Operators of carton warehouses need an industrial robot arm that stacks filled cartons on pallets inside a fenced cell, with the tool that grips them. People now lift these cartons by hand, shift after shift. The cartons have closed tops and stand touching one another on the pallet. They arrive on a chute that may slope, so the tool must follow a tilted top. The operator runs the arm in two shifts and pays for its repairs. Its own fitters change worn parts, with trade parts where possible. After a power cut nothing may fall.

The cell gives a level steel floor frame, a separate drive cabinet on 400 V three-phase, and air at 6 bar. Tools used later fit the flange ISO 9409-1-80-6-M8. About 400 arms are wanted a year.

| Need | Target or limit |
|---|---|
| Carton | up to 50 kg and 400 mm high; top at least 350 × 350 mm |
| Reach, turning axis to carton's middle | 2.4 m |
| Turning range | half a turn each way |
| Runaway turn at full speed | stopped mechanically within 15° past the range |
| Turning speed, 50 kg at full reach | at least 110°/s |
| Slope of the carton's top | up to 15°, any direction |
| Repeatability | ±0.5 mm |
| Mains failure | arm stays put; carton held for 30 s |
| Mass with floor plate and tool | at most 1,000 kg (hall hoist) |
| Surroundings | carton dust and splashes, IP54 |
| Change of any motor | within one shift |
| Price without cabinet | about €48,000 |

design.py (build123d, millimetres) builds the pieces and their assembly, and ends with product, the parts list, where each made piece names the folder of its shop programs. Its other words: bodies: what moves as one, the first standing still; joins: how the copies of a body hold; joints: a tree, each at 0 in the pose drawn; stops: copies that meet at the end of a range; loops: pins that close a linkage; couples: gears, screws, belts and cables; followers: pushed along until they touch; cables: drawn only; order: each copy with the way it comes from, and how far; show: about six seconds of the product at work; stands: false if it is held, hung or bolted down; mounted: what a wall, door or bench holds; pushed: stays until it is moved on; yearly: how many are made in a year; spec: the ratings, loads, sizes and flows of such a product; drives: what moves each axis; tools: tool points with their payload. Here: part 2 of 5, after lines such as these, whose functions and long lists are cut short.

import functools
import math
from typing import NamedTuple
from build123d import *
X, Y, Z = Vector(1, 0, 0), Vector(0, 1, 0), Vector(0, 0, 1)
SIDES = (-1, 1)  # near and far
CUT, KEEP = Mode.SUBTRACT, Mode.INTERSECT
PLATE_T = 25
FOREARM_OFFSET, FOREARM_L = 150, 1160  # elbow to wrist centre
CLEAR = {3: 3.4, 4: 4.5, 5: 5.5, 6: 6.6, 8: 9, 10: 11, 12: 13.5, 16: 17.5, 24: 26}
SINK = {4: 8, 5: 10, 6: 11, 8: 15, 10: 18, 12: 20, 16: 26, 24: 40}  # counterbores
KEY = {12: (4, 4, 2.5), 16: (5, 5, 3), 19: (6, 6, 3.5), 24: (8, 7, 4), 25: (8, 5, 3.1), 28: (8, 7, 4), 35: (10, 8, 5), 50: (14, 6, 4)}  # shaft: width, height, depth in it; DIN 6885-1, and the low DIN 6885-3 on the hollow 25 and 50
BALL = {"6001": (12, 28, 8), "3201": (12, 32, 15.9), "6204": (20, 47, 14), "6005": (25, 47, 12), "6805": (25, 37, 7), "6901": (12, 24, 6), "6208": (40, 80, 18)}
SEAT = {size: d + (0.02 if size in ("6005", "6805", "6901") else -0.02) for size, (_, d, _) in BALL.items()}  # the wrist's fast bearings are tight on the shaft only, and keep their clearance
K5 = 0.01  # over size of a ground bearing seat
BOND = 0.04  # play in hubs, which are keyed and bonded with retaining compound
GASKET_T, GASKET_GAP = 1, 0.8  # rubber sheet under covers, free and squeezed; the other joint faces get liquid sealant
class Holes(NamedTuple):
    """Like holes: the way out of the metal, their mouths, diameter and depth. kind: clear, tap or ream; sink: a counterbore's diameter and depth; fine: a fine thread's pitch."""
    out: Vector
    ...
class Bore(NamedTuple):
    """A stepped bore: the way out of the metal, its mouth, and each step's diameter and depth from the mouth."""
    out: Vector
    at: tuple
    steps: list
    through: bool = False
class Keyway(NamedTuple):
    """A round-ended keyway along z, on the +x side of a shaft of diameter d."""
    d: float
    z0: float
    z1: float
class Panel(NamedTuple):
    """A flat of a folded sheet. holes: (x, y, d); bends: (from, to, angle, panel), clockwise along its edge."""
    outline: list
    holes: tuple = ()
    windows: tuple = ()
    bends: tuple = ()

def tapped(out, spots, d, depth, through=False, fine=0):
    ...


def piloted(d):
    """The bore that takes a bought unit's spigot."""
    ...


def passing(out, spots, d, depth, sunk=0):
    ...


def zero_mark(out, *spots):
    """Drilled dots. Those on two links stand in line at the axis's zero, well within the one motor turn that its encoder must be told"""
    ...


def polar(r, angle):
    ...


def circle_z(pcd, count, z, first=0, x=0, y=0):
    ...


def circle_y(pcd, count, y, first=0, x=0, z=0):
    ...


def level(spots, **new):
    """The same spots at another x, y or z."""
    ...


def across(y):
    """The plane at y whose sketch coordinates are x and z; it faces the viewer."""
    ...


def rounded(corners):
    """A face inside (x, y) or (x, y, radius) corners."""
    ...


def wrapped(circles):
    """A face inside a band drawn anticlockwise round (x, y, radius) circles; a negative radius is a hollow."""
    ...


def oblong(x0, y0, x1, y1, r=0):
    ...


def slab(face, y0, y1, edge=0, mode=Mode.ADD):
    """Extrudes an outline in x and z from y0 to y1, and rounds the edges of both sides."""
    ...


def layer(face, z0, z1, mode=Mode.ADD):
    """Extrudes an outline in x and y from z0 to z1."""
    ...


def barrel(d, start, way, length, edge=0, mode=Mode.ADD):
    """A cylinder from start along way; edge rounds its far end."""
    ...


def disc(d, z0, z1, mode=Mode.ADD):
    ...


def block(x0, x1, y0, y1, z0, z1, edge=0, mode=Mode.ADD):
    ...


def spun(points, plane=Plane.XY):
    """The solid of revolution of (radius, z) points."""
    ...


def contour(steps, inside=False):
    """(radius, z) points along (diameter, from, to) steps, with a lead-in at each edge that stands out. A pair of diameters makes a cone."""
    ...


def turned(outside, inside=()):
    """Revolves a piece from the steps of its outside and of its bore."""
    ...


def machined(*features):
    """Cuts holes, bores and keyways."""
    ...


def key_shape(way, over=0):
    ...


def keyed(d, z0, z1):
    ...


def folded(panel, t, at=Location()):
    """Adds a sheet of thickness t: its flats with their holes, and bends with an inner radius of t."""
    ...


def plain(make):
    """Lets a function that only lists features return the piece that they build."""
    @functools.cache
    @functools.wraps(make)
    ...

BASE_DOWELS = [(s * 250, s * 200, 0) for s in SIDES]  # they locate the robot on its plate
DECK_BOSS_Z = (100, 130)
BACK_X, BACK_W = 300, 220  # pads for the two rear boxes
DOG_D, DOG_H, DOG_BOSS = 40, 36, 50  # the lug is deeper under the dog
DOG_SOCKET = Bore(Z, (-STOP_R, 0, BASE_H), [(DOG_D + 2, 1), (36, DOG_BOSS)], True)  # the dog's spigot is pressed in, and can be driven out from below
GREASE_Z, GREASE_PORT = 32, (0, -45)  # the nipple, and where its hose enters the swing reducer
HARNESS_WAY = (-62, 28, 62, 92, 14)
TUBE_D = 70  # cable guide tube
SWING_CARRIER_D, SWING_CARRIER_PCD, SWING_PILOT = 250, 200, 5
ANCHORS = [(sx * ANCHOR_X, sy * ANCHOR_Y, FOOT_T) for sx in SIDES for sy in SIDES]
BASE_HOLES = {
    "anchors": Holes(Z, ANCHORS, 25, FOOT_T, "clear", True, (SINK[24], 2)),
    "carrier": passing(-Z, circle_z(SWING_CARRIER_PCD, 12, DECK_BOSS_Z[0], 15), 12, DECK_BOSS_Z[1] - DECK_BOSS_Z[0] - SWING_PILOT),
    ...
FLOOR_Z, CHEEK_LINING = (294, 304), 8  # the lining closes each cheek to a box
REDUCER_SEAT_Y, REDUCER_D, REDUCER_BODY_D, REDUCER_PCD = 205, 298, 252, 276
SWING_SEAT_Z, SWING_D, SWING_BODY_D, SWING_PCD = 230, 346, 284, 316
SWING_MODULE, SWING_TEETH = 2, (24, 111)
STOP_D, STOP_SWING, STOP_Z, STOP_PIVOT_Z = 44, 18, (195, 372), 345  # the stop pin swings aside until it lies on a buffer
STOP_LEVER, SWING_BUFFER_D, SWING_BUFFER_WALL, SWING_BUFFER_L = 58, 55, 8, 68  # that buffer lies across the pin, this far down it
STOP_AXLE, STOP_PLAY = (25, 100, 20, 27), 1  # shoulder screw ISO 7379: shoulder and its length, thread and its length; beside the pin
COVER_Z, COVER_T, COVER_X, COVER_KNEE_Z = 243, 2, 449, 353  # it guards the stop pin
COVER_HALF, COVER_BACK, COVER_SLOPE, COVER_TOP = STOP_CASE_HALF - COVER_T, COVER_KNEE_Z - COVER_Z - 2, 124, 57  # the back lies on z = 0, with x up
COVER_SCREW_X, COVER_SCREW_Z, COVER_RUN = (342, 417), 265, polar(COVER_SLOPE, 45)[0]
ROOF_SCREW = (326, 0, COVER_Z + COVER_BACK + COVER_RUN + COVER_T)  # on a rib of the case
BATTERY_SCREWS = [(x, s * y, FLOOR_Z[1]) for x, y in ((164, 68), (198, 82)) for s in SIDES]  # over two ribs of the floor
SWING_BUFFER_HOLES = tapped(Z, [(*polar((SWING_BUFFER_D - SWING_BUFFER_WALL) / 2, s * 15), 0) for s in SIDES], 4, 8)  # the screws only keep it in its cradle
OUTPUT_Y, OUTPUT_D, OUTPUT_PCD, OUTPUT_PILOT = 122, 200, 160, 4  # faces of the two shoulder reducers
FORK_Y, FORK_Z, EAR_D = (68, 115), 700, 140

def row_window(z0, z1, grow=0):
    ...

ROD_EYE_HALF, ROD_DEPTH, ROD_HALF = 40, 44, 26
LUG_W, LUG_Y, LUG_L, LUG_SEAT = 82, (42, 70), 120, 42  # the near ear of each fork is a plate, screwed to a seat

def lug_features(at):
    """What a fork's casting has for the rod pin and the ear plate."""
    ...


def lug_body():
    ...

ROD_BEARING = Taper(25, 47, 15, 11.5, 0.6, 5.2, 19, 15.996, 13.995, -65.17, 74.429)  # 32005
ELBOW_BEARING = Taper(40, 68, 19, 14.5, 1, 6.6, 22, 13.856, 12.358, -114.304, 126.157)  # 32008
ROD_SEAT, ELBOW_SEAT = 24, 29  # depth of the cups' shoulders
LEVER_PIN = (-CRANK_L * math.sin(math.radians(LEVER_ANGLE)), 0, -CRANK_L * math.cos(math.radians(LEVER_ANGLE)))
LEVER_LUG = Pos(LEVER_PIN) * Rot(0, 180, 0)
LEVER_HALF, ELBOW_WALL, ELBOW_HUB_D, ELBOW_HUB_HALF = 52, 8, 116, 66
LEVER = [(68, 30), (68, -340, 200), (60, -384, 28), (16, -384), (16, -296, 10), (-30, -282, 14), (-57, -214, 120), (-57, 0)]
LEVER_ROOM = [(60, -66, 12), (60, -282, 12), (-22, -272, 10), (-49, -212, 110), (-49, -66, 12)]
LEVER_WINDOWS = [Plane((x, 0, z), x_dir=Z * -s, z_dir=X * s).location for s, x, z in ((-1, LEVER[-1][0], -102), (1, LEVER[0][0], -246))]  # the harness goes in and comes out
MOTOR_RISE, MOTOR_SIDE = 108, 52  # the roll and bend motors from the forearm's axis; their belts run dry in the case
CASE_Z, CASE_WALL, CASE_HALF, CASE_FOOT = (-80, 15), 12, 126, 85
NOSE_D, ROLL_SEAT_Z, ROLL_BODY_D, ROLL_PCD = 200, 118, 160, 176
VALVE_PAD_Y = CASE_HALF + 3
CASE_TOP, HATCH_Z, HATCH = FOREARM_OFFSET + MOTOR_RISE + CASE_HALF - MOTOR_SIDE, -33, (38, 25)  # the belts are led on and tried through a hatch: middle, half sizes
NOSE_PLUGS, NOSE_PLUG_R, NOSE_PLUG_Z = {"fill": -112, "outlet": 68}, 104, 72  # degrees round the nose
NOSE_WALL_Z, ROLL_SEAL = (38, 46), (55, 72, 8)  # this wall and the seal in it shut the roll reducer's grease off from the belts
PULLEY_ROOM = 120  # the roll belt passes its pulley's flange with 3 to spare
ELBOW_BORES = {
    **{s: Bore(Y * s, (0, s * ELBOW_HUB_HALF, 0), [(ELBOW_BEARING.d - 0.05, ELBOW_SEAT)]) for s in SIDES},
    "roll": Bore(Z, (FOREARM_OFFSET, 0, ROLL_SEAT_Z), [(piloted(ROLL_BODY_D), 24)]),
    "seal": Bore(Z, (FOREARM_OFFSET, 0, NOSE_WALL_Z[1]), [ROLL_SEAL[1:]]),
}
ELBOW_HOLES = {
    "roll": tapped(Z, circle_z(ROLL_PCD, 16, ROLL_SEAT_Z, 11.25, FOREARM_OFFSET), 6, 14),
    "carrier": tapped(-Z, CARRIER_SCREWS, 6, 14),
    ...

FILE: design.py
def case_outline(inset=0):
    top, r = FOREARM_OFFSET + MOTOR_RISE, CASE_HALF - MOTOR_SIDE
    return wrapped([(CASE_FOOT + 22, 22 - CASE_HALF, 22 - inset), (top, -MOTOR_SIDE, r - inset), (top, MOTOR_SIDE, r - inset), (CASE_FOOT + 22, CASE_HALF - 22, 22 - inset)])


@plain
def elbow_body():
    case = Solid.extrude(Pos(0, 0, CASE_Z[0]) * case_outline(), Z * (CASE_Z[1] - CASE_Z[0]))
    add(case.fillet(14, case.edges().group_by(Axis.Z)[-1]))
    r = NOSE_D / 2
    add(spun([(0, 0), (r + 8, 0), (r + 8, 30), (r + 5, 55), (r, 80), (r - 2, ROLL_SEAT_Z), (0, ROLL_SEAT_Z)], Plane((FOREARM_OFFSET, 0, 0))))
    block(92, 182, -VALVE_PAD_Y, -CASE_HALF + 10, CASE_Z[0] + 4, 12)
    slab(rounded([(20, CASE_Z[0] + 4), (CASE_FOOT + 8, CASE_Z[0] + 4), (CASE_FOOT + 8, 92), (42, 92, 10), (20, 40)]), -LEVER_HALF - 6, LEVER_HALF + 6, 4)
    slab(rounded(LEVER), -LEVER_HALF, LEVER_HALF, 6)
    add(LEVER_LUG * lug_body())
    slab(rounded([(-90, -325), (-57, -235), (10, -235), (10, -325)]), LUG_Y[0] + 2, LUG_Y[1] - 6)
    block(-110, 80, -LUG_Y[1], -LUG_Y[0], -400, LEVER_PIN[2] + LUG_W / 2 + 1, mode=CUT)  # seat of the ear plate
    barrel(ELBOW_HUB_D, (0, -ELBOW_HUB_HALF, 0), Y, 2 * ELBOW_HUB_HALF)
    slab(rounded(LEVER_ROOM), ELBOW_WALL - LEVER_HALF, LEVER_HALF - ELBOW_WALL, mode=CUT)
    block(25, 54, -8, LUG_Y[0] - 2, -368, -270, 6, CUT)  # the core runs on behind the ear plate's seat
    add([at * row_window(-ELBOW_WALL - 4, 4) for at in LEVER_WINDOWS], mode=CUT)
    for s in SIDES:  # room for the ears of the lower arm
        barrel(176, (0, s * ELBOW_HUB_HALF, 0), Y * s, 60, mode=CUT)
    for what in NOSE_PLUGS:
        barrel(22, ELBOW_HOLES[what].spots[0], -ELBOW_HOLES[what].out, 10)
    add(Solid.extrude(Plane.YZ.offset(CASE_TOP) * rounded(oblong(-HATCH[0], HATCH_Z - HATCH[1], HATCH[0], HATCH_Z + HATCH[1], 8)), -X * 2 * CASE_WALL), mode=CUT)
    layer(case_outline(CASE_WALL), CASE_Z[0], CASE_Z[1] - 14, mode=CUT)
    block(94, 180, CASE_WALL - CASE_HALF - 4, CASE_WALL - CASE_HALF + 6, CASE_Z[0] + 4, CASE_Z[1] - 10)  # keeps the valve plate's threads blind
    (back, front), hub, way_through = NOSE_WALL_Z, ROLL_SEAL[1] / 2 + 8, ROLL_SEAL[1] / 2 - 5
    dry = [(0, CASE_Z[0]), (PULLEY_ROOM / 2, CASE_Z[0]), (PULLEY_ROOM / 2, -4), (PULLEY_ROOM / 2 + 4, 0), (84, 0), (88, 4), (90, back - 4), (86, back), (hub + 6, back), (hub, back - 6), (way_through, back - 6)]
    greased = [(way_through, front), (82, front), (86, front + 4), (86, 88), (ROLL_BODY_D / 2 - 3, 100), (ROLL_BODY_D / 2 - 3, ROLL_SEAT_Z), (0, ROLL_SEAT_Z)]
    add(spun(dry + greased, Plane((FOREARM_OFFSET, 0, 0))), mode=CUT)
    barrel(58, (0, -ELBOW_HUB_HALF, 0), Y, 2 * ELBOW_HUB_HALF, mode=CUT)


@plain
def make_elbow_housing():
    add(elbow_body())
    machined(*ELBOW_BORES.values(), *ELBOW_HOLES.values(), *lug_features(LEVER_LUG))


# ---------------------------------------------------------------- wrist (origin at its centre; z along the forearm, y along the bend axis)
# At peak torque the belts pull 264 N (bend), 230 N (flange) and 440 N (roll); 15 wide they bear 270, and 25 wide 450.
BELT_TEETH, MOTOR_BELT_TEETH, ROLL_BELT_TEETH, BELT_PITCH = 92, 84, 96, 5
PULLEY_TEETH, ROLL_PULLEY_TEETH = 36, (32, 64)


def belt_centres(teeth, small=PULLEY_TEETH, large=PULLEY_TEETH):
    straight, step = (teeth - (small + large) / 2) * BELT_PITCH, (large - small) * BELT_PITCH / math.pi
    return (straight + math.sqrt(straight ** 2 - 2 * step ** 2)) / 4


APEX = -belt_centres(BELT_TEETH - 1)  # where the long shafts meet the cross shafts
TENSIONER_X, TENSIONER_Z, TENSIONER_THROW = 28.5, {"bend": APEX / 2 - 17, "flange": APEX / 2 + 17}, 1.5  # each belt's spare tooth is taken up by a roller on an eccentric with a screw of its own
COLLAR_Z, COLLAR_D, COLLAR_T, COLLAR_PCD, NECK_D = -172, 104, 17, 92, 84
EAR_Y, EAR_FLOOR, EAR_R, EAR_TOP_R, EAR_WALL = (73, 135), 85, 72, 50, 9
EAR_RIM = (57, 65, 3)  # a bead round the bend reducer: its radii and height
CARTRIDGE_D, CARTRIDGE_Y, CARTRIDGE_BOSS_D = 58, 42, 77
CARTRIDGE_FLANGE_D, CARTRIDGE_PCD, CARTRIDGE_SEAT, SHIM_T = 78, 68, EAR_FLOOR - 2, 0.5  # the shim under its flange is chosen to set the mesh of the mitre gears
CARTRIDGE_TOP = CARTRIDGE_SEAT + SHIM_T + 4
BEND_SEAL = (25, 40, 7)  # on the bend reducer's input
CARTRIDGE_SPOT_FACE = Pos(0, APEX) * Face(Wire.make_circle(CARTRIDGE_FLANGE_D / 2 + 0.5))
UNIT_D, UNIT_BODY_D, UNIT_PCD, UNIT_OUT_D, UNIT_OUT_PCD = 132, 110, 121, 92, 72  # the reducers of bend and flange
UNIT_DEPTH, UNIT_FLANGE, WAVE_OUT, WAVE_OUT_PCD, BEND_OUT = 26, 10, 22, 66, 32
FLUTE_D, SPOT_FACE = 13, 1.5  # the collar's screws go in from the wrist's side, along flutes, into the forearm's steel
COLLAR_SCREWS = [(*polar(COLLAR_PCD / 2, side + angle), COLLAR_Z + COLLAR_T + SPOT_FACE) for side in (0, 180) for angle in (-33, -12, 12, 33)]
COLLAR_DOWELS = [(*polar(41, angle), COLLAR_Z) for angle in (-60, -120)]  # they carry the roll torque
EAR_FLANK = tuple(Vector(*polar((EAR_R + EAR_TOP_R - EAR_WALL) / 2, math.degrees(math.asin((EAR_R - EAR_TOP_R) / APEX)))) + Vector(0, APEX / 2))[:2]  # the middle of its straight wall
COVER_SCREWS = [(x, EAR_Y[1], z) for x, z in (*(polar(EAR_R - EAR_WALL / 2, a) for a in (0, 60, 120, 180)), *((u, APEX + v) for u, v in (polar(EAR_TOP_R - EAR_WALL / 2, a) for a in (225, 315))), (-EAR_FLANK[0], EAR_FLANK[1]), EAR_FLANK)]
WRIST_BORES = {
    "neck": Bore(-Z, (0, 0, COLLAR_Z), [(60, 42)]),
    "cross": Bore(Y, (0, CARTRIDGE_SEAT, APEX), [(CARTRIDGE_D, CARTRIDGE_SEAT - CARTRIDGE_Y)], True),
    "output": Bore(-Y, (0, EAR_Y[0], 0), [(piloted(UNIT_OUT_D), 2), (BEND_SEAL[1] - 6, EAR_FLOOR - EAR_Y[0])], True),
    "seal": Bore(Y, (0, EAR_FLOOR, 0), [BEND_SEAL[1:]]),
}
WRIST_HOLES = {
    "collar": passing(Z, COLLAR_SCREWS, 6, COLLAR_T + SPOT_FACE, SPOT_FACE),
    "output": passing(Y, circle_y(UNIT_OUT_PCD, 12, EAR_FLOOR, 15), 6, EAR_FLOOR - EAR_Y[0] - 2, 4.5),
    "cover": tapped(Y, COVER_SCREWS, 4, 9),
    "dowels": Holes(-Z, COLLAR_DOWELS, 8, 12, "ream"),
    **{axis: tapped(Y, [(TENSIONER_X, EAR_FLOOR, z - TENSIONER_THROW)], 5, EAR_FLOOR - EAR_Y[0] + EAR_RIM[2] * (axis == "flange"), True) for axis, z in TENSIONER_Z.items()},
    "zero": zero_mark(X, (EAR_R, EAR_FLOOR, 0)),
    **{("grease", s): tapped(X * s, [(s * NECK_D / 2, 0, APEX)], 6, 12.5, True) for s in SIDES},  # fill and outlet
    "cartridge": tapped(Y, circle_y(CARTRIDGE_PCD, 4, CARTRIDGE_SEAT, 0, 0, APEX), 5, 9),
}


def ear_outline(inset=0):
    return wrapped([(0, APEX, EAR_TOP_R - inset), (0, 0, EAR_R - inset)])


@plain
def wrist_body():
    add(spun([(0, COLLAR_Z), (COLLAR_D / 2, COLLAR_Z), (COLLAR_D / 2, COLLAR_Z + COLLAR_T - 1), (NECK_D / 2, COLLAR_Z + 29), (NECK_D / 2, APEX + 4), (38, APEX + 19), (28, APEX + 32), (13, APEX + 40), (0, APEX + 40)]))
    barrel(CARTRIDGE_BOSS_D, (0, 0, APEX), Y, EAR_Y[0] + 8)
    barrel(CARTRIDGE_D, (0, 8, APEX), Y, CARTRIDGE_Y - 8, mode=CUT)  # room for the mitre gears
    for x, y, z in COLLAR_SCREWS:
        layer(wrapped([(x, y, FLUTE_D / 2), (1.3 * x, 1.3 * y, FLUTE_D / 2)]), z, APEX + 40, mode=CUT)
    disc(COLLAR_D + 2, COLLAR_Z - 10, COLLAR_Z, mode=CUT)
    ear = Solid.extrude(across(EAR_Y[0]) * ear_outline(), Y * (EAR_Y[1] - EAR_Y[0]))
    add(ear.fillet(7, ear.edges().group_by(Axis.Y)[0]))
    r0, r1, high = EAR_RIM
    add(spun([(r0 - 1, -1), (r0 + 2, high), (r1 - 3, high), (r1, -1)], across(EAR_Y[0])))
    slab(ear_outline(EAR_WALL), EAR_FLOOR, EAR_Y[1], mode=CUT)


@plain
def make_wrist_housing():
    add(wrist_body())
    slab(CARTRIDGE_SPOT_FACE, CARTRIDGE_SEAT, EAR_FLOOR, mode=CUT)
    machined(*WRIST_BORES.values(), *WRIST_HOLES.values())


BODY_R, BODY_Y, BODY_NOSE_Z, BODY_NOSE_D = 68, (-92, EAR_Y[0] + 2 - BEND_OUT), 178, 134
QUILL_D, QUILL_Z, BODY_FILL_Y = 30, 90, -8  # the output shaft's quill and its seat, and the ways by which grease enters and leaves its mitre pair
BODY_BORES = {
    "bend": Bore(Y, (0, BODY_Y[1], 0), [(piloted(UNIT_BODY_D), UNIT_DEPTH), (40, BODY_Y[1] + 25), (SEAT["6001"], BODY_Y[1] + 33), (20, BODY_Y[1] + 40)]),
    "flange": Bore(Z, (0, 0, BODY_NOSE_Z), [(piloted(UNIT_BODY_D), UNIT_DEPTH + 2)]),
    "shaft": Bore(Z, (0, 0, QUILL_Z + 2), [(54, 2), (QUILL_D, QUILL_Z - 8)]),
}
BODY_HOLES = {
    "bend": tapped(Y, circle_y(UNIT_PCD, 12, BODY_Y[1], 15), 5, 12),
    "flange": tapped(Z, circle_z(UNIT_PCD, 12, BODY_NOSE_Z, 15), 5, 13),
    "quill": tapped(Z, circle_z(42, 3, QUILL_Z, 90), 4, 8),
    **{("grease way", s): Holes(X * s, [(s * BODY_R, BODY_FILL_Y, 0)], 5, BODY_R - 19, through=True) for s in SIDES},
    **{("grease", s): tapped(X * s, [(s * BODY_R, BODY_FILL_Y, 0)], 6, 13) for s in SIDES},
    "drain": tapped(-Z, [(0, -62, -BODY_R)], 6, 18, True),  # of the cored room behind the flange reducer
    "zero": zero_mark(X, (BODY_R, BODY_Y[1] - 6, 0)),
}


@plain
def bend_body():
    side = Solid.extrude(across(BODY_Y[0]) * wrapped([(0, 0, BODY_R), (0, 120, BODY_R)]), Y * (BODY_Y[1] - BODY_Y[0]))
    add(side.fillet(10, side.edges().group_by(Axis.Y)[0]))
    taper = [(90, -100), (90, BODY_NOSE_Z - 8), (-40, BODY_NOSE_Z - 8), (BODY_Y[0], 112, 60), (-100, 103), (-100, -100)]
    add(Solid.extrude(Plane.YZ.offset(-80) * rounded(taper), X * 160), mode=KEEP)
    add(spun([(0, 74), (50, 74), (BODY_NOSE_D / 2, 108), (BODY_NOSE_D / 2, BODY_NOSE_Z), (0, BODY_NOSE_Z)]))
    add(spun([(0, 92), (46, 92), (58, 114), (58, 134), (UNIT_BODY_D / 2 - 3, 146), (UNIT_BODY_D / 2 - 3, BODY_NOSE_Z), (0, BODY_NOSE_Z)]), mode=CUT)
    with BuildPart(mode=Mode.PRIVATE) as room:  # cored out behind the flat side, round the boss of the bevel pair
        slab(wrapped([(0, 0, BODY_R - 8), (0, 72, BODY_R - 8)]), BODY_Y[0] + 8, -47, 6)
        slab(wrapped([(0, 0, BODY_R - 10), (32, 50, 26), (-32, 50, 26)]), -55, 6, 5)
        barrel(56, (0, -47, 0), Y, 60, mode=CUT)
        barrel(46, (0, 0, 0), Z, 80, mode=CUT)
        barrel(16, (BODY_R, BODY_FILL_Y, 0), -X, 2 * BODY_R, mode=CUT)
        block(-40, 40, -56, -30, 64, 128)
        add(Solid.extrude(Plane.YZ.offset(-80) * rounded([(90, -100), (90, BODY_NOSE_Z - 17), (-36, BODY_NOSE_Z - 17), (BODY_Y[0] + 8, 108, 52), (BODY_Y[0] + 8, -100)]), X * 160), mode=KEEP)
        block(-12, 12, -80, -47, -BODY_R, -BODY_R + 18, mode=CUT)
    add(room.part, mode=CUT)


@plain
def make_bend_body():
    add(bend_body())
    machined(*BODY_BORES.values(), *BODY_HOLES.values())


# ---------------------------------------------------------------- round the base and the turret
PLATE = Panel(oblong(-375, -310, 485, 310, 6))  # welded to the cell's floor frame
PLATE_HOLES = tapped(Z, level(ANCHORS, z=PLATE_T), 24, PLATE_T, True)
PLATE_DOWELS = Holes(Z, level(BASE_DOWELS, z=PLATE_T), 12, 15, "ream")
BOX_X, BOX_Z, BOX_WALL, BOX_POST, BOX_MID_POST = (BACK_X, 446), (10, 150), 7, 18, 368
BOX_MIDDLE = (sum(BOX_X) / 2, 0)
BOARDS = {"brake": (80, 120), "battery": (48, 190)}
BOARD_T, BOARD_EDGE, BOARD_POST = 1.6, 5, 10
BUTTON_PLUG_X = -30
BUTTONS = {axis: (20 * k - 50, 122) for k, axis in enumerate(("swing", "shoulder", "elbow", "roll", "bend", "flange"))}  # each frees a brake while it is held
CELL_Y, CELL_PEG = 63, (6, 23.24)  # middle of the cell holder, and its pegs from there
BRAKE_BOARD_Z, BRAKE_PLUG_X, BRAKE_PLUG_Y = 102, 28, (-30, 18)  # on ledges, over the harness
LEADS = ("flange", "roll", "bend", "shoulder", "link", "elbow", "swing")  # sockets of the battery board
LEAD_Y, LEAD_Z = {name: 12 * k - 46 for k, name in enumerate(LEADS)}, 370
TRUNK = {"link": 9, "swing": 14, "elbow": 14, "roll": 10, "flange": 10, "bend": 10, "shoulder": 14, "signal": 8, "air": 10}  # diameters of what rises in the cable tube
RISER = {name: polar(21 * (name != "air"), 45 * k) for k, name in enumerate(TRUNK)}


def board_holes(kind, x=0, z=0):
    u, v = (size / 2 - BOARD_EDGE for size in BOARDS[kind])
    return [(x + s * u, y, z) for s in SIDES for y in (-v, *[-12] * (kind == "battery"), v)]  # the long board has a pair beside its sockets


BOX_HOLES = {
    "base": passing(X, level(BASE_HOLES["box"].spots, x=BACK_X + 9), 8, 9),
    "lid": tapped(Z, [(x, s * (BACK_W - BOX_POST) / 2, BOX_Z[1]) for x in (BOX_X[0] + BOX_POST / 2, BOX_MID_POST, BOX_X[1] - BOX_POST / 2) for s in SIDES], 5, 11),
    "plate": tapped(X, [(BOX_X[1], s * (BACK_W - BOX_POST) / 2, z) for z in (24, 116) for s in SIDES], 5, 10),
    "earth": tapped(Z, [(BOX_MIDDLE[0] + 35, 82, BRAKE_BOARD_Z)], 5, 7),
    "board": tapped(Z, board_holes("brake", BOX_MIDDLE[0], BRAKE_BOARD_Z), 3, 7),
}
BOX_LID = Panel(oblong(BOX_X[0] + 1, -BACK_W / 2, BOX_X[1], BACK_W / 2, 4), [(x, y, CLEAR[5]) for x, y, _ in BOX_HOLES["lid"].spots])
BOX_GASKET = BOX_LID._replace(windows=[oblong(BOX_X[0] + 12, BOX_POST - BACK_W / 2, BOX_X[1] - BOX_WALL, BACK_W / 2 - BOX_POST, 4)])
SOCKETS, SOCKET_D, SOCKET_PITCH = {"signal": (-52, 66), "power": (52, 66)}, {"signal": 44, "power": 56}, {"signal": 48, "power": 56}  # two shell sizes, so that the plugs can't be swapped
BOX_PLATE = Panel(oblong(-BACK_W / 2, BOX_Z[0] + 2, BACK_W / 2, BOX_Z[1], 4), [*((y, z, CLEAR[5]) for _, y, z in BOX_HOLES["plate"].spots), *((*spot, SOCKET_D[kind]) for kind, spot in SOCKETS.items()), *((y, z, 12.3) for y, z in BUTTONS.values())])
BOX_PLATE_T = 6
BOX_PLATE_HOLES = (tapped(Z, [(y + u * SOCKET_PITCH[kind] / 2, z + v * SOCKET_PITCH[kind] / 2, BOX_PLATE_T) for kind, (y, z) in SOCKETS.items() for u in SIDES for v in SIDES], 4, BOX_PLATE_T, True),
                   tapped(Z, [(0, 66, BOX_PLATE_T)], 16, BOX_PLATE_T, True, 1.5))


@plain
def box_body():
    layer(rounded(oblong(BOX_X[0], -BACK_W / 2, BOX_X[1], BACK_W / 2, 4)), *BOX_Z)
    x0, x1, y, post = BOX_X[0] + 9, BOX_X[1] - BOX_WALL, BACK_W / 2 - BOX_WALL, BACK_W / 2 - BOX_POST
    side = [(x0, post, 3), (BOX_X[0] + BOX_POST, post, 3), (BOX_X[0] + BOX_POST, y, 3), (BOX_X[1] - BOX_POST, y, 3), (BOX_X[1] - BOX_POST, post, 3), (x1, post, 3)]
    layer(rounded([(u, -v, r) for u, v, r in side] + side[::-1]), BOX_Z[0] + BOX_WALL, BOX_Z[1], mode=CUT)
    add(Solid.extrude(Plane.YZ.offset(BOX_X[0]) * rounded(oblong(*HARNESS_WAY)), X * 12), mode=CUT)
    add(Solid.extrude(Plane.YZ.offset(x1 - 2) * rounded(oblong(-90, 30, 90, 134, 6)), X * 12), mode=CUT)
    for u, v, z in BOX_HOLES["board"].spots:
        layer(wrapped([(u, v, 6), (u, math.copysign(y - 1, v), 6)]), z - 12, z)
    for s in SIDES:
        barrel(14, (BOX_MID_POST, s * (BACK_W - BOX_POST) / 2, BOX_Z[1]), -Z, 22)


@plain
def make_connector_box():
    add(box_body())
    machined(*BOX_HOLES.values())


def sheet(panel, t, *holes):
    with BuildPart() as part:
        folded(panel, t)
        machined(*holes)
    return part.part


def make_mounting_plate():
    return sheet(PLATE, PLATE_T, PLATE_HOLES, PLATE_DOWELS)


def make_box_lid():
    return sheet(BOX_LID, 3)


def make_box_gasket():
    return sheet(BOX_GASKET, GASKET_T)


def make_connector_plate():
    return sheet(BOX_PLATE, BOX_PLATE_T, *BOX_PLATE_HOLES)


BATTERY_X, BATTERY_HALF, BATTERY_Z, BATTERY_WALL, BATTERY_BOARD_X = (146, 230), 107, (FLOOR_Z[1], 392), 10, 194  # a closed box on the turret's floor
BATTERY_FLOOR = BATTERY_Z[0] + BATTERY_WALL
BATTERY_WINDOW = (min(LEAD_Y.values()) - 10, LEAD_Z - 10, max(LEAD_Y.values()) + 10, LEAD_Z + 10, 6)  # for the grommet, its only opening
BATTERY_HOLES = {
    "floor": passing(Z, level(BATTERY_SCREWS, z=BATTERY_FLOOR), 6, BATTERY_WALL),
    "board": tapped(Z, board_holes("battery", BATTERY_BOARD_X, BATTERY_FLOOR), 3, 6),
    "lid": tapped(Z, [(x - s * BATTERY_WALL / 2, k * (BATTERY_HALF - BATTERY_WALL), BATTERY_Z[1]) for s, x in zip(SIDES, BATTERY_X) for k in (-1, 0, 1)], 4, 7.5),
}


def battery_outline(inset=0):
    return oblong(BATTERY_X[0] + inset, inset - BATTERY_HALF, BATTERY_X[1] - inset, BATTERY_HALF - inset, 3)


BATTERY_LID = Panel(battery_outline(), [(x, y, CLEAR[4]) for x, y, _ in BATTERY_HOLES["lid"].spots])
BATTERY_GASKET = BATTERY_LID._replace(windows=[battery_outline(BATTERY_WALL)])


@plain
def battery_body():
    layer(rounded(battery_outline()), *BATTERY_Z)
    room = Solid.extrude(Pos(0, 0, BATTERY_FLOOR) * rounded(battery_outline(BATTERY_WALL)), Z * (BATTERY_Z[1] - BATTERY_FLOOR))
    add(room.fillet(2.5, room.edges().group_by(Axis.Z)[0]), mode=CUT)
    add(Solid.extrude(Plane.YZ.offset(BATTERY_X[0]) * rounded(oblong(*BATTERY_WINDOW)), X * BATTERY_WALL), mode=CUT)


@plain
def make_battery_box():
    add(battery_body())
    machined(*BATTERY_HOLES.values())


def make_battery_gasket():
    return sheet(BATTERY_GASKET, GASKET_T)


def make_battery_lid():
    return sheet(BATTERY_LID, 3)

COVER_SIDE_HOLES = [(COVER_SCREW_Z - COVER_Z, COVER_X - 2 * COVER_T - x, CLEAR[6]) for x in COVER_SCREW_X]
COVER_ROOF = Panel(oblong(0, 0, 2 * COVER_HALF, COVER_SLOPE), bends=[((0, COVER_SLOPE), (2 * COVER_HALF, COVER_SLOPE), 45, Panel(oblong(0, 0, 2 * COVER_HALF, COVER_TOP), [(COVER_HALF, COVER_X - 2 * COVER_T - COVER_RUN - ROOF_SCREW[0], CLEAR[6])]))])
COVER_FOLD = COVER_BACK - 4
COVER_FLANK = [(0, 0), (COVER_FOLD, 0), (COVER_FOLD, 1), (COVER_BACK + 5, 1), (COVER_BACK + 92, 88), (COVER_BACK + 92, COVER_X - BACK_X - 5), (0, COVER_X - BACK_X - 5)]
COVER = Panel(oblong(0, -COVER_HALF, COVER_BACK, COVER_HALF),
              bends=[((COVER_BACK, COVER_HALF), (COVER_BACK, -COVER_HALF), 45, COVER_ROOF),
                     ((0, COVER_HALF), (COVER_FOLD, COVER_HALF), 90, Panel(COVER_FLANK, COVER_SIDE_HOLES)),
                     ((COVER_FOLD, -COVER_HALF), (0, -COVER_HALF), 90, Panel([(COVER_FOLD - u, v) for u, v in COVER_FLANK[::-1]], [(COVER_FOLD - u, v, d) for u, v, d in COVER_SIDE_HOLES]))])


def make_rear_cover():
    return sheet(COVER, COVER_T)


STOP_PIN = [(STOP_D, STOP_Z[0] - STOP_PIVOT_Z, STOP_Z[1] - STOP_PIVOT_Z)]  # it swings aside, so that the turret has a full turn
STOP_PIN_HOLE = Holes(X, [(STOP_D / 2, 0, 0)], STOP_AXLE[0], STOP_D, through=True)
STOP_FLAT_L, STOP_FLAT_R = 36, 12  # a flat on each side of its foot stands upright as the pin meets a buffer, so that the dog doesn't wedge the turret up
(_, DOG_SEAT), (DOG_SPIGOT_D, DOG_SPIGOT_L) = DOG_SOCKET.steps
STOP_DOG = [(DOG_SPIGOT_D + 0.04, -DOG_SPIGOT_L, -DOG_SEAT), (DOG_D, -DOG_SEAT, DOG_H - 3), ((DOG_D, DOG_D - 5), DOG_H - 3, DOG_H)]
CABLE_TUBE = [(112, -8, 0), (TUBE_D, 0, 205)], [(60, -8, 205)]
CABLE_TUBE_HOLES = passing(-Z, level(BASE_HOLES["tube"].spots, z=-8), 6, 8)
CABLE_TUBE_PORT = tapped(-Z, [(*GREASE_PORT, -8)], 10, 8, True, 1)


def lathed(outside, inside=(), *features):
    with BuildPart() as part:
        turned(outside, inside)
        machined(*features)
    return part.part


def stop_flat(side, over=1):
    """What is cut from that side of the pin's foot, carried on so far beyond the pin."""
    rise, deep = polar(STOP_FLAT_L, STOP_SWING)
    y, z, out = STOP_D / 2 - deep, STOP_PIN[0][1] + rise, deep + over
    return Plane.YZ * rounded([(side * (y + out), z - out * rise / deep), (side * y, z, STOP_FLAT_R), (side * (y + out), z + out)])


@plain
def make_stop_pin():
    turned(STOP_PIN)
    for s in SIDES:
        extrude(stop_flat(s), STOP_D / 2, both=True, mode=CUT)
    machined(STOP_PIN_HOLE)


def make_stop_dog():
    return lathed(STOP_DOG)


@plain
def make_swing_buffer():
    disc(SWING_BUFFER_D, -SWING_BUFFER_L, 0)
    disc(SWING_BUFFER_D - 2 * SWING_BUFFER_WALL, -SWING_BUFFER_L, 0, mode=CUT)
    machined(SWING_BUFFER_HOLES)


def make_cable_tube():
    return lathed(*CABLE_TUBE, CABLE_TUBE_HOLES, CABLE_TUBE_PORT)


@plain
def make_board(kind):
    layer(rounded(oblong(*(s * size / 2 for s in SIDES for size in BOARDS[kind]), 3)), 0, BOARD_T)
    machined(Holes(Z, board_holes(kind, z=BOARD_T), 3.2, BOARD_T, through=True))
    if kind == "battery":
        machined(Holes(Z, [(s * CELL_PEG[0], CELL_Y + s * CELL_PEG[1], BOARD_T) for s in SIDES], 2.64, BOARD_T, through=True))


def make_brake_release_board():
    return make_board("brake")


def make_battery_board():
    return make_board("battery")


# ---------------------------------------------------------------- gears
BACKLASH = 0.12


def flank(module, teeth, r, backlash=BACKLASH):
    """Half the angle that an involute tooth of 20 degrees takes at radius r."""
    pitch, inv = module * teeth / 2, lambda a: math.tan(a) - a
    base = pitch * math.cos(math.radians(20))
    return math.degrees((math.pi * module / 2 - backlash) / (2 * pitch) + inv(math.radians(20)) - inv(math.acos(min(base / r, 1))))


def toothed(module, teeth, z0, z1):
    """Cuts spur teeth, one of them on +x, into a blank."""
    pitch = module * teeth / 2
    root, tip = pitch - 1.25 * module, pitch + module + 0.2
    low = max(root + 0.38 * module, pitch * math.cos(math.radians(20)))
    side = [(root, flank(module, teeth, low) + math.degrees(0.25 * module / root)), *((r, flank(module, teeth, r)) for r in (low, (low + tip) / 2, tip))]
    edges, point = [], lambda r, a: Vector(*polar(r, a))
    for k in range(teeth):
        up, down = ([point(r, 360 * k / teeth + s * a) for r, a in side] for s in SIDES)
        edges += [Edge.make_line(*up[:2]), Edge.make_three_point_arc(*up[1:]), Edge.make_line(up[3], down[3]), Edge.make_three_point_arc(*down[:0:-1]), Edge.make_line(down[1], down[0]),
                  Edge.make_line(down[0], point(root, 360 * (k + 1) / teeth - side[0][1]))]
    layer(Face(Wire(edges)), z0 - 1, z1 + 1, mode=KEEP)


class Gear(NamedTuple):
    module: float
    teeth: int
    width: float
    bore: float
    recess: tuple = ()  # diameter, floor

    @property
    def inside(self):
        bore = self.bore + BOND * (self.bore in KEY)
        return [(bore, 0, self.recess[1]), (*self.recess, self.width)] if self.recess else [(bore, 0, self.width)]

    @property
    def outside(self):
        return [(self.module * (self.teeth + 2), 0, self.width)]


SWING_PINION, SWING_WHEEL = Gear(SWING_MODULE, SWING_TEETH[0], 22, 24), Gear(SWING_MODULE, SWING_TEETH[1], 20, 88, recess=(132, 11.5))
SWING_WHEEL_Z = 266
SWING_WHEEL_HOLES = passing(Z, circle_z(112, 8, SWING_WHEEL.recess[1]), 8, SWING_WHEEL.recess[1])


@plain
def spur_gear(gear):
    turned(gear.outside, gear.inside)
    toothed(gear.module, gear.teeth, 0, gear.width)
    if gear.bore in KEY:
        keyed(gear.bore, 0, gear.width)
    else:
        machined(SWING_WHEEL_HOLES)


def make_swing_pinion():
    return spur_gear(SWING_PINION)


def make_swing_wheel():
    return spur_gear(SWING_WHEEL)


MITRES = {"large": (2, 26, 9, 25, 40, 42), "small": (1.5, 18, 6, 12, 22, 25)}  # module, teeth, face, bore, hub, from the apex to the back


@plain
def make_mitre_gear(size):
    module, teeth, face, bore, hub, back = MITRES[size]
    pitch = module * teeth / 2
    cone = pitch * math.sqrt(2)
    toe, heel = 1 - face / cone, lambda h: (pitch + h * math.sqrt(0.5), pitch - h * math.sqrt(0.5))
    tip, root = heel(module), heel(-1.25 * module)
    add(spun([((bore + BOND) / 2, root[1] * toe + 0.2), (root[0] * toe - 0.2, root[1] * toe + 0.2), (tip[0] * toe, tip[1] * toe), tip, (hub / 2, 2 * pitch - hub / 2), (hub / 2, back - 0.5), (bore / 2 + 1.8, back - 0.5), (bore / 2 + 1.8, back), ((bore + BOND) / 2, back)]))
    side = [(heel(h)[0] / heel(h)[1], flank(module, teeth * math.sqrt(2), cone + h, 0.16) * (cone + h) / heel(h)[0]) for h in (-1.25 * module, -0.6 * module, 0, 0.55 * module, 1.1 * module)]
    rim = [polar(r, 360 * k / teeth + s * a) for k in range(teeth) for s in SIDES for r, a in side[::-s]]
    add(Solid.make_loft([Wire.make_polygon([(x * z, y * z, z) for x, y in rim]) for z in (5, back + 1)], True), mode=KEEP)
    keyed(bore, 0, back)


BELT_W, ROLL_BELT_W, BELT_T, PULLEY_RIM = 15, 25, 1.7, 2
PULLEY_W, ROLL_PULLEY_W = (w + 2 * PULLEY_RIM for w in (BELT_W, ROLL_BELT_W))
PULLEY_Y = {25: CARTRIDGE_TOP + 2, 12: CARTRIDGE_TOP + PULLEY_W + 3}  # by bore: the bend drive lies inside the flange drive


def pulley_d(teeth):
    return teeth * BELT_PITCH / math.pi - 1.14


@plain
def make_pulley(bore, flanged, teeth, width, hub):
    """HTD 5M with a hub (diameter, length) below. One of each pair has no flanges, so that the belt slides on."""
    disc(pulley_d(teeth), 0, width)
    add([Solid.make_cylinder(1.7, width, Plane(spot)) for spot in circle_z(pulley_d(teeth) - 0.9, teeth, 0)], mode=CUT)
    for z in (0, width - 1.2) * flanged:
        disc(pulley_d(teeth) + 5, z, z + 1.2)
    disc(hub[0], -hub[1], 0)
    disc(bore + BOND, -hub[1], width, mode=CUT)
    keyed(bore, -hub[1], width)


@plain
def make_belt(centres, teeth, width, roller_z):
    for t, mode in ((BELT_T, Mode.ADD), (0.02, CUT)):
        roller = [(TENSIONER_X, roller_z, t - BELT_T - 0.02 - BALL["3201"][1] / 2)] if roller_z else []
        slab(wrapped([(0, -centres, pulley_d(teeth[0]) / 2 + t), *roller, (0, 0, pulley_d(teeth[1]) / 2 + t)]), PULLEY_RIM, PULLEY_RIM + width, mode=mode)


ECCENTRIC_COLLAR, ECCENTRIC_L, ROLLER_SPACER = 6, 26, (5.3, 12, PULLEY_Y[12] - PULLEY_Y[25])


@plain
def make_eccentric_bush():
    """Its hexagon stands above the roller, where a socket reaches it."""
    disc(15, 0, ECCENTRIC_COLLAR)
    disc(12 + K5, ECCENTRIC_COLLAR, ECCENTRIC_COLLAR + BALL["3201"][2])
    layer(rounded([polar(5.77, 30 + 60 * k) for k in range(6)]), ECCENTRIC_COLLAR, ECCENTRIC_L)
    barrel(5.2, (0, TENSIONER_THROW, 0), Z, ECCENTRIC_L, mode=CUT)


# ---------------------------------------------------------------- reducers, bought with their main bearings and output seals
class Cycloid(NamedTuple):
    """A cycloidal reducer between two angular-contact bearings, with its output face on z = 0."""
    body: tuple  # diameter, from, to
    flange: tuple
    output_d: float
    pcd: float  # of the carrier's posts
    bore: float
    case_holes: Holes
    output_holes: Holes
    scale: float = 1  # of its bearings, discs and pins

    @property
    def middle(self):
        return (self.body[1] + self.body[2]) / 2

    @property
    def bearing(self):
        """Bore, outside and width of a main bearing."""
        return self.body[0] - 50 * self.scale + 0.1, self.body[0] - 20 * self.scale, MAIN_BEARING_W * self.scale

    @property
    def recess(self):
        """Diameter and depth of the bore's mouth in the output face."""
        return self.bore + 8, 26 * self.scale


MAIN_BEARING_W, BEARING_LIP, DISC_T, RING_PINS, ECCENTRIC, POST = 16, 3, 17, 40, 1.5, 22
REDUCER_SEAT, SWING_FACE_Z = REDUCER_SEAT_Y - OUTPUT_Y, PLATE_T + DECK_BOSS_Z[1] - SWING_PILOT
REDUCER_TOP = REDUCER_SEAT + 27
ROLL_FACE, ROLL_OUT_D, ROLL_INPUT_L, ROLL_INPUT_BORE = 30, 146, 86, 42
SHOULDER_UNIT = Cycloid((REDUCER_BODY_D, 21, REDUCER_TOP + 6), (REDUCER_D, REDUCER_SEAT, REDUCER_TOP), OUTPUT_D, OUTPUT_PCD, 60,
                        passing(Z, circle_z(REDUCER_PCD, 16, REDUCER_TOP, 11.25), 10, 27), passing(Z, circle_z(OUTPUT_PCD, 12, REDUCER_TOP + 6, 15), 12, REDUCER_TOP + 6, 16))
SWING_UNIT = Cycloid((SWING_BODY_D, 10, 102), (SWING_D, 50, SWING_SEAT_Z - SWING_FACE_Z), SWING_CARRIER_D, SWING_CARRIER_PCD, 100,
                     passing(-Z, circle_z(SWING_PCD, 16, 50, 11.25), 12, 30), tapped(-Z, circle_z(SWING_CARRIER_PCD, 12, 0, 15), 12, 22))
CYCLOIDS = {
    "shoulder": SHOULDER_UNIT,
    "swing": SWING_UNIT,
    "roll": Cycloid((ROLL_BODY_D, 16, 78), (192, 16, ROLL_FACE), ROLL_OUT_D, 98, 62, passing(-Z, circle_z(ROLL_PCD, 16, 16, 11.25), 6, 14), tapped(-Z, circle_z(126, 12, 0, 15), 8, 15, True), 0.75),
    "bend": Cycloid((UNIT_BODY_D, 5, BEND_OUT + UNIT_DEPTH - 3), (UNIT_D, BEND_OUT - UNIT_FLANGE, BEND_OUT), UNIT_OUT_D, 62, 26,
                    passing(-Z, circle_z(UNIT_PCD, 12, BEND_OUT - UNIT_FLANGE, 15), 5, UNIT_FLANGE), tapped(-Z, circle_z(UNIT_OUT_PCD, 12, 0, 15), 6, 12), 0.5),
}
SWING_INPUT_HOLES = tapped(Z, level(SWING_WHEEL_HOLES.spots, z=SWING_WHEEL_Z - SWING_FACE_Z), 8, 13.5, True)
ROLL_INPUT_HOLES = tapped(Z, circle_z(64, 6, ROLL_INPUT_L), 4, 7.9, True)
INPUT_SEAL, INPUT_SEAL_Z = (50, 70, 8), 5  # it keeps the roll reducer's grease out of the hollow input
BEND_PORTS = [tapped(Vector(*polar(1, angle)), [(*polar(UNIT_D / 2, angle), BEND_OUT - UNIT_FLANGE / 2)], 6, 16, True) for angle in (31.5, 211.5)]  # fill and outlet, each between two ring pins
BEND_INPUT_TIP = BODY_Y[1] + BEND_OUT - PULLEY_Y[25] - PULLEY_W
BEND_INPUT_KEY = Keyway(25, BEND_INPUT_TIP + 1.5, BEND_INPUT_TIP + 17.5)


@plain
def make_reducer_case(size):
    u = CYCLOIDS[size]
    (_, seat_d, width), lip, half = u.bearing, BEARING_LIP * u.scale, DISC_T * u.scale + 1
    disc(*u.body)
    disc(*u.flange)
    disc(u.body[0] - 34 * u.scale, *u.body[1:], mode=CUT)
    for z, long in ((u.body[1], lip + width), (u.middle - half, 2 * half), (u.body[2] - lip - width, lip + width)):
        disc(seat_d, z, z + long, mode=CUT)
    add([Solid.make_cylinder(4 * u.scale, 2 * half, Plane(spot)) for spot in circle_z(seat_d, RING_PINS, u.middle - half)])
    if size == "bend":  # its cover parts its grease from that of the mitre pair behind it
        disc(u.body[0], u.body[2], u.body[2] + 2.5)
        disc(u.body[0] - 34 * u.scale, u.body[2], u.body[2] + 0.5, mode=CUT)
        disc(30.2, u.body[2], u.body[2] + 2.5, mode=CUT)
        machined(*BEND_PORTS)
    machined(u.case_holes)


@plain
def make_reducer_carrier(size):
    u = CYCLOIDS[size]
    journal, lip, half = u.bearing[0] - 0.1, BEARING_LIP * u.scale - 0.2, DISC_T * u.scale
    disc(u.output_d, 0, u.body[1] - 1)
    disc(journal, u.body[1] - 1, u.middle - half)
    disc(journal, u.middle + half, u.body[2])
    for z in (u.body[1], u.body[2] - lip):  # the two main bearings lie between these lips
        disc(u.body[0] - 36 * u.scale, z, z + lip)
    add([Solid.make_cylinder(POST * u.scale / 2, 2 * half, Plane(spot)) for spot in circle_z(u.pcd, 12, u.middle - half, 15)])
    disc(u.bore, 0, u.body[2], mode=CUT)
    disc(u.recess[0], 0, u.recess[1], mode=CUT)
    machined(u.output_holes)


@plain
def make_reducer_disc(size):
    u = CYCLOIDS[size]
    r, lobes, t = u.body[0] / 2 - (17 + ECCENTRIC) * u.scale, RING_PINS - 1, DISC_T * u.scale
    spots = [Vector(*polar(r + (0, 2.5, 0, -2.5)[k % 4] * u.scale, 90 * k / lobes)) for k in range(4 * lobes + 1)]
    layer(Face(Wire([Edge.make_three_point_arc(*spots[k:k + 3]) for k in range(0, 4 * lobes, 2)])), 0, t - 0.4)
    machined(Holes(Z, circle_z(u.pcd, 12, t, 15), (POST + 2 * ECCENTRIC) * u.scale, t, through=True), Holes(Z, [(0, 0, t)], u.bore + 6, t, through=True))


@plain
def make_ring(bore, outside, width):
    disc(outside, 0, width)
    disc(bore, 0, width, mode=CUT)


@plain
def make_sealing_cap():
    """It shuts the grease room of a shoulder reducer at the output."""
    disc(SHOULDER_UNIT.recess[0] + 0.3, 0, 8)
    disc(SHOULDER_UNIT.recess[0] - 5, 2.5, 8, mode=CUT)


@plain
def make_input_gear():
    """It sits on the motor's shaft, and is measured from the motor's face."""
    turned([(59, -80, -10)], [(11, -80, -SHOULDER_MOTOR.shaft[1]), (35, -SHOULDER_MOTOR.shaft[1], -10)])
    keyed(35, -SHOULDER_MOTOR.shaft[1], -10)


def hollow_input(u):
    """The steps of a hollow input shaft that lie inside the carrier."""
    d, floor = u.recess
    return [(d - 1, floor - 6, floor - 0.1), (u.bore - 0.1, floor - 0.1, u.body[2] + 0.1)]


@plain
def make_swing_input():
    top, inside = SWING_WHEEL_Z - SWING_FACE_Z, hollow_input(SWING_UNIT)
    turned([*inside, (132, inside[1][2], top), (SWING_WHEEL.bore - 0.02, top, top + 6)], [(TUBE_D + 6, inside[0][1], top + 6)])
    machined(SWING_INPUT_HOLES)


@plain
def make_roll_input():
    inside = hollow_input(CYCLOIDS["roll"])
    turned([(INPUT_SEAL[0], INPUT_SEAL_Z, inside[0][1]), *inside, (76, inside[1][2], ROLL_INPUT_L)], [(ROLL_INPUT_BORE, INPUT_SEAL_Z, ROLL_INPUT_L)])
    machined(ROLL_INPUT_HOLES)


@plain
def make_bend_input():
    inside, tip, end = hollow_input(CYCLOIDS["bend"]), BEND_INPUT_TIP, BEND_OUT + UNIT_DEPTH + 0.5
    turned([(25, tip, inside[0][1]), *inside, (30, inside[1][2], end)], [(NEEDLE[1], tip, tip + NEEDLE_SEAT), (14, tip + NEEDLE_SEAT, end)])
    machined(BEND_INPUT_KEY)


WAVE_CASE_HOLES, WAVE_OUTPUT_HOLES = passing(Z, circle_z(UNIT_PCD, 12, UNIT_FLANGE, 15), 5, UNIT_FLANGE), tapped(Z, circle_z(WAVE_OUT_PCD, 12, WAVE_OUT, 15), 6, 12)
WAVE_BACK, WAVE_TOP, WAVE_BORE = 1 - UNIT_DEPTH, 18, 26  # the flange's strain wave unit has its seat on z = 0


@plain
def make_wave_housing():
    turned([(UNIT_BODY_D, WAVE_BACK, 0), (UNIT_D, 0, UNIT_FLANGE), (UNIT_BODY_D, UNIT_FLANGE, WAVE_TOP)],
           [(WAVE_BORE + 8, WAVE_BACK, WAVE_BACK + 2), (UNIT_OUT_D - 8, WAVE_BACK + 2, 4), (UNIT_OUT_D + 0.1, 4, 8.95), (UNIT_OUT_D + 6.2, 8.95, 13.05), (UNIT_OUT_D + 0.1, 13.05, WAVE_TOP)])
    machined(WAVE_CASE_HOLES)


@plain
def make_wave_output():
    turned([(UNIT_OUT_D - 9, WAVE_BACK + 3, 4.2), (UNIT_OUT_D, 4.2, 9), (UNIT_OUT_D + 6, 9, 13), (UNIT_OUT_D, 13, WAVE_OUT)], [(UNIT_OUT_D - 12, WAVE_BACK + 3, 4.2), (WAVE_BORE, 4.2, WAVE_OUT)])
    machined(WAVE_OUTPUT_HOLES)


@plain
def make_wave_generator():
    cam = (UNIT_OUT_D - 12.2, WAVE_BACK + 2.1, WAVE_BACK + 18)
    turned([(25, WAVE_BACK, cam[1]), cam, (25, cam[2], 6)], [(16 + BOND, WAVE_BACK, 6)])
    keyed(16, WAVE_BACK, 6)


# ---------------------------------------------------------------- motors (front face on z = 0, the shaft toward -z)
class Motor(NamedTuple):
    flats: float
    corners: float
    length: float  # to the outside of the end shield
    spigot: tuple  # diameter, length
    shaft: tuple  # diameter, length
    stator: tuple  # outside, bore, from, to, end windings
    brake: tuple  # diameter, from, to
    cap: tuple  # diameter, height
    screws: Holes


MOTOR_SCREW_R, SHIELD_Z = 120, 170
SHOULDER_MOTOR = Motor(244, 266, 190, (129.92, 6), (35, 56), (200, 140, 38, 88, 12), (148, 102, 166), (116, 93), Holes(Z, circle_z(2 * MOTOR_SCREW_R, 4, 190, 37), CLEAR[10], 20, "clear", True, (SINK[10], 8)))
MOTORS = {  # the two smaller sizes are bought whole
    "shoulder": SHOULDER_MOTOR,
    "swing": Motor(180, 230, 165, (114.3, 4), (24, 45), (150, 104, 30, 85, 11), (128, 101, 149), (88, 36), passing(Z, circle_z(200, 4, 18, 45), 12, 18)),
    "wrist": Motor(100, 134, 170, (95, 3), (19, 55), (85, 58, 28, 100, 9), (76, 116, 153), (70, 30), passing(Z, circle_z(115, 4, 10, 45), 8, 10)),
}
MOTOR_KEYS = {"swing": Keyway(24, -44, -26), "wrist": Keyway(19, -54, -24)}
SHIELD_SCREWS = Holes(Z, circle_z(2 * MOTOR_SCREW_R, 4, SHOULDER_MOTOR.length, 53), CLEAR[8], 20, "clear", True, (SINK[10], 8))
HOUSING_BORE = [(62, -6, 4), (SEAT["6208"], 4, 22), (192, 22, 38), (200, 38, SHIELD_Z)]
HOUSING_HOLES = (Holes(Z, level(SHOULDER_MOTOR.screws.spots, z=SHIELD_Z), CLEAR[10], SHIELD_Z, through=True), tapped(Z, level(SHIELD_SCREWS.spots, z=SHIELD_Z), 8, 20))
BRAKE_HOLES = passing(-Z, circle_z(132, 3, SHOULDER_MOTOR.brake[1], 90), 6, 64, 4)
ENCODER_HOLES = passing(Z, circle_z(46, 2, 4), 3, 4)
CAP_HOLES = passing(Z, circle_z(102, 4, SHOULDER_MOTOR.cap[1], 45), 4, SHOULDER_MOTOR.cap[1], 41)
CAP_BOX, CAP_STEP, CAP_SOCKETS = (74, 95), 3, {"power": 65, "signal": 22}  # terminal box: width, reach; how much lower it is than the round cap; heights of its two sockets
CONNECTORS = {"power": (32, 38, 29), "signal": (20, 27, 23)}  # the socket's thread, the plug's nut and its body
CAP_SOCKET_HOLES = {kind: tapped(-Y, [(0, -CAP_BOX[1], z)], CONNECTORS[kind][0], 7, True, 1.5) for kind, z in CAP_SOCKETS.items()}  # left bare: the socket's shell earths the cap
MOTOR_LEADS = (-18, -79)  # their way through the end shield
WAVE_WASHER = (39, 46.5, 1.4)  # bore, outside, working height
END_SHIELD = ([(HOUSING_BORE[-1][0] - 0.1, SHIELD_Z - 4, SHIELD_Z), (SHOULDER_MOTOR.corners, SHIELD_Z, SHOULDER_MOTOR.length)],
              [(BALL["6204"][1] + 0.03, SHIELD_Z - 4, SHIELD_Z + 10 + WAVE_WASHER[2]), (36, SHIELD_Z + 10 + WAVE_WASHER[2], SHOULDER_MOTOR.length)])  # the rear bearing floats
SHIELD_HOLES = {
    "brake": tapped(-Z, level(BRAKE_HOLES.spots, z=SHOULDER_MOTOR.brake[2]), 6, 12),
    "mount": SHOULDER_MOTOR.screws,
    "housing": SHIELD_SCREWS,
    "leads": Holes(Z, [(*MOTOR_LEADS, SHOULDER_MOTOR.length)], 14, 24, through=True),
    "earth": tapped(Z, [(20, -62, SHOULDER_MOTOR.length)], 4, 8),
    "encoder": tapped(Z, level(ENCODER_HOLES.spots, z=SHOULDER_MOTOR.length), 3, 5),
    "cap": tapped(Z, level(CAP_HOLES.spots, z=SHOULDER_MOTOR.length), 4, 10),
}
MOTOR_SHAFT = [(34.98, -56, -9), (40 + K5, -9, 22), (48, 22, 34), (68, 34, 38), (59.96, 38, 90), (34, 90, 127), (27.98, 127, 166), (20 + K5, 166, 180), (12, 180, 206)]
MOTOR_SHAFT_HOLE = tapped(-Z, [(0, 0, -SHOULDER_MOTOR.shaft[1])], 10, 24)
MOTOR_SHAFT_KEYS = (Keyway(35, -53, -13), Keyway(28, 130, 155))
ADAPTER_T = 34
ADAPTER = [(REDUCER_D, 0, ADAPTER_T)], [(piloted(REDUCER_BODY_D), 0, 6), (222, 6, 20), (math.ceil(SHOULDER_MOTOR.spigot[0]), 20, ADAPTER_T)]
ADAPTER_HOLES = (Holes(Z, level(SHOULDER_UNIT.case_holes.spots, z=ADAPTER_T), CLEAR[10], ADAPTER_T, "clear", True, (17, 13)), tapped(Z, level(SHOULDER_MOTOR.screws.spots, z=ADAPTER_T), 10, 20.5))
PORT_R, PORT_Z = 135, 13  # grease goes in under the motor and comes out over it, by drillings that are plugged at the rim
ADAPTER_WAYS = [Holes(Y * s, [(0, s * REDUCER_D / 2, PORT_Z)], 5, (REDUCER_D - ADAPTER[1][1][0]) / 2 + 0.5, through=True) for s in SIDES]
ADAPTER_PLUGS = [tapped(drilling.out, drilling.spots, 6, 8) for drilling in ADAPTER_WAYS]
ADAPTER_PORTS = [tapped(Z, [(0, s * PORT_R, ADAPTER_T)], 10, ADAPTER_T - PORT_Z - 3, fine=1) for s in SIDES]


def square(motor):
    return rounded(oblong(*(s * motor.flats / 2 for s in (-1, -1, 1, 1))))


def octagon(motor):
    return (square(motor) & Face(Wire.make_circle(motor.corners / 2))).face()


def cap_outline(inset=0):
    r, half = SHOULDER_MOTOR.cap[0] / 2 - 2 * inset, CAP_BOX[0] / 2 - inset
    waist = -math.sqrt((r + 10) ** 2 - (half + 10) ** 2) if r > half else -20
    return wrapped([(0, 0, r), (-half - 10.01, waist - 0.1, -10), (10 - half, inset + 10 - CAP_BOX[1], 10), (half - 10, inset + 10 - CAP_BOX[1], 10), (half + 10.01, waist - 0.1, -10)])


@plain
def housing_body():
    layer(octagon(SHOULDER_MOTOR), 0, SHIELD_Z)
    turned([(SHOULDER_MOTOR.spigot[0], -SHOULDER_MOTOR.spigot[1], 2)])


@plain
def make_motor_housing():
    add(housing_body())
    add(spun([(0, -6), *contour(HOUSING_BORE, True), (0, SHIELD_Z)]), mode=CUT)
    machined(*HOUSING_HOLES)


@plain
def make_end_shield():
    turned(*END_SHIELD)
    layer(square(SHOULDER_MOTOR), 0, SHOULDER_MOTOR.length, mode=KEEP)
    machined(*SHIELD_HOLES.values())


@plain
def cap_body():
    d, high = SHOULDER_MOTOR.cap
    layer(cap_outline(), 0, high - CAP_STEP)
    disc(d - 1, high - CAP_STEP, high)
    layer(cap_outline(7), 0, high - CAP_STEP - 6, mode=CUT)


@plain
def make_encoder_cap():
    add(cap_body())
    machined(CAP_HOLES, *CAP_SOCKET_HOLES.values())


def make_motor_shaft():
    return lathed(MOTOR_SHAFT, (), MOTOR_SHAFT_HOLE, *MOTOR_SHAFT_KEYS)


def make_motor_adapter():
    return lathed(*ADAPTER, *ADAPTER_HOLES, *ADAPTER_WAYS, *ADAPTER_PLUGS, *ADAPTER_PORTS)


@plain
def make_stator(size):
    d, bore, z0, z1, wind = MOTORS[size].stator
    turned([(d - 10, z0 - wind, z0), (d - 0.05, z0, z1), (d - 10, z1, z1 + wind)], [(bore + 6, z0 - wind, z0), (bore, z0, z1), (bore + 6, z1, z1 + wind)])


@plain
def make_rotor(size):
    m = MOTORS[size]
    disc(m.stator[1] - 1.6, *m.stator[2:4])
    if size == "shoulder":
        disc(60, *m.stator[2:4], mode=CUT)
        machined(Holes(Z, circle_z(94, 8, m.stator[3]), 22, m.stator[3] - m.stator[2], through=True))
        return
    turned([(m.shaft[0], -m.shaft[1], -m.spigot[1] - 1), (25, -m.spigot[1] - 1, m.length), (12, m.length, m.length + 16)])
    disc(m.brake[0] - 22, m.brake[2] - 12, m.brake[2] - 6)  # brake disc
    add(key_shape(MOTOR_KEYS[size]))


@plain
def make_brake(size):
    d, z0, z1 = MOTORS[size].brake
    turned([(d, z0, z1)], [(44, z0, z1 - 17), (d - 20 - 8 * (size == "shoulder"), z1 - 17, z1 - 5), (44 + 6 * (size == "shoulder"), z1 - 5, z1)])
    if size == "shoulder":
        machined(BRAKE_HOLES)


@plain
def make_brake_disc():
    turned([(42, 127, 149.1), (118, 149.1, 160.9)], [(28, 127, 160.9)])
    keyed(28, 127, 160.9)


@plain
def make_encoder(screwed):
    turned([(54, 0, 4), (38, 4, 22)], [(31, 0, 17), (4, 17, 22)])
    if screwed:
        machined(ENCODER_HOLES)


@plain
def make_motor_frame(size):
    m = MOTORS[size]
    layer(octagon(m), 0, m.length)
    turned([(m.spigot[0], -m.spigot[1], 2)])
    for x, y, z in m.screws.spots:  # flutes for the screws
        r = m.screws.d * 0.85
        layer(wrapped([(x, y, r), (1.5 * x, 1.5 * y, 3 * r)]), z, m.length, mode=CUT)
    add(spun([(0, -5), (13, -5), (13, 3), (23.5, 3), (23.5, 15), (m.stator[0] / 2, 15), (m.stator[0] / 2, m.brake[2]), (23.5, m.brake[2]), (23.5, m.brake[2] + 12), (13, m.brake[2] + 12), (13, m.length), (0, m.length)]), mode=CUT)
    machined(m.screws)


def motor_plugs(size):
    """Ends of the power and the encoder plug."""
    m = MOTORS[size]
    return [(s * 16, 0, m.length + m.cap[1] + 22) for s in SIDES]


@plain
def make_motor_cap(size):
    m = MOTORS[size]
    barrel(m.cap[0], (0, 0, m.length), Z, m.cap[1], 5)
    disc(m.cap[0] - 6, m.length, m.length + m.cap[1] - 3, mode=CUT)
    for spot in motor_plugs(size):
        barrel(21, spot, -Z, 23)


PLUG_DROP = {"power": 58, "signal": 132}  # from each socket to its elbow
PLUG_REACH = 68


@plain
def make_motor_socket(kind):
    d, nut, _ = CONNECTORS[kind]
    turned([(d, -7, 0), (nut - 2, 0, 3), (nut - 5, 3, 16)], [(d - 6, -7, 16)])
    disc(d - 6, -1, 8)  # contact insert


@plain
def make_elbow_plug(kind):
    (_, nut, d), drop = CONNECTORS[kind], PLUG_DROP[kind]
    turned([(nut, 4, 24), (d, 24, drop)], [(nut - 5, 4, 16.5), (d - 9, 16.5, drop)])
    add(Solid.make_sphere(d / 2 + 2, Plane((0, 0, drop))))
    barrel(d - 1, (0, 0, drop), X, 30)
    barrel(d + 3, (30, 0, drop), X, 14, 2)
    barrel(d - 3, (44, 0, drop), X, PLUG_REACH - 44, 2)  # boot


# ---------------------------------------------------------------- pivots (z runs from the near side to the far side)
ELBOW_CONE, ROD_CONE = ELBOW_HUB_HALF - ELBOW_SEAT + ELBOW_BEARING.width, ROD_EYE_HALF - ROD_SEAT + ROD_BEARING.width  # backs of the inner rings
ELBOW_PIN = [(54, -FORK_Y[1] - 2, -FORK_Y[1]), (103.8, -FORK_Y[1], 8 - FORK_Y[1]), (49.98, 8 - FORK_Y[1], -ELBOW_CONE), (40 + K5, -ELBOW_CONE, ELBOW_CONE), (40, ELBOW_CONE, 112)]
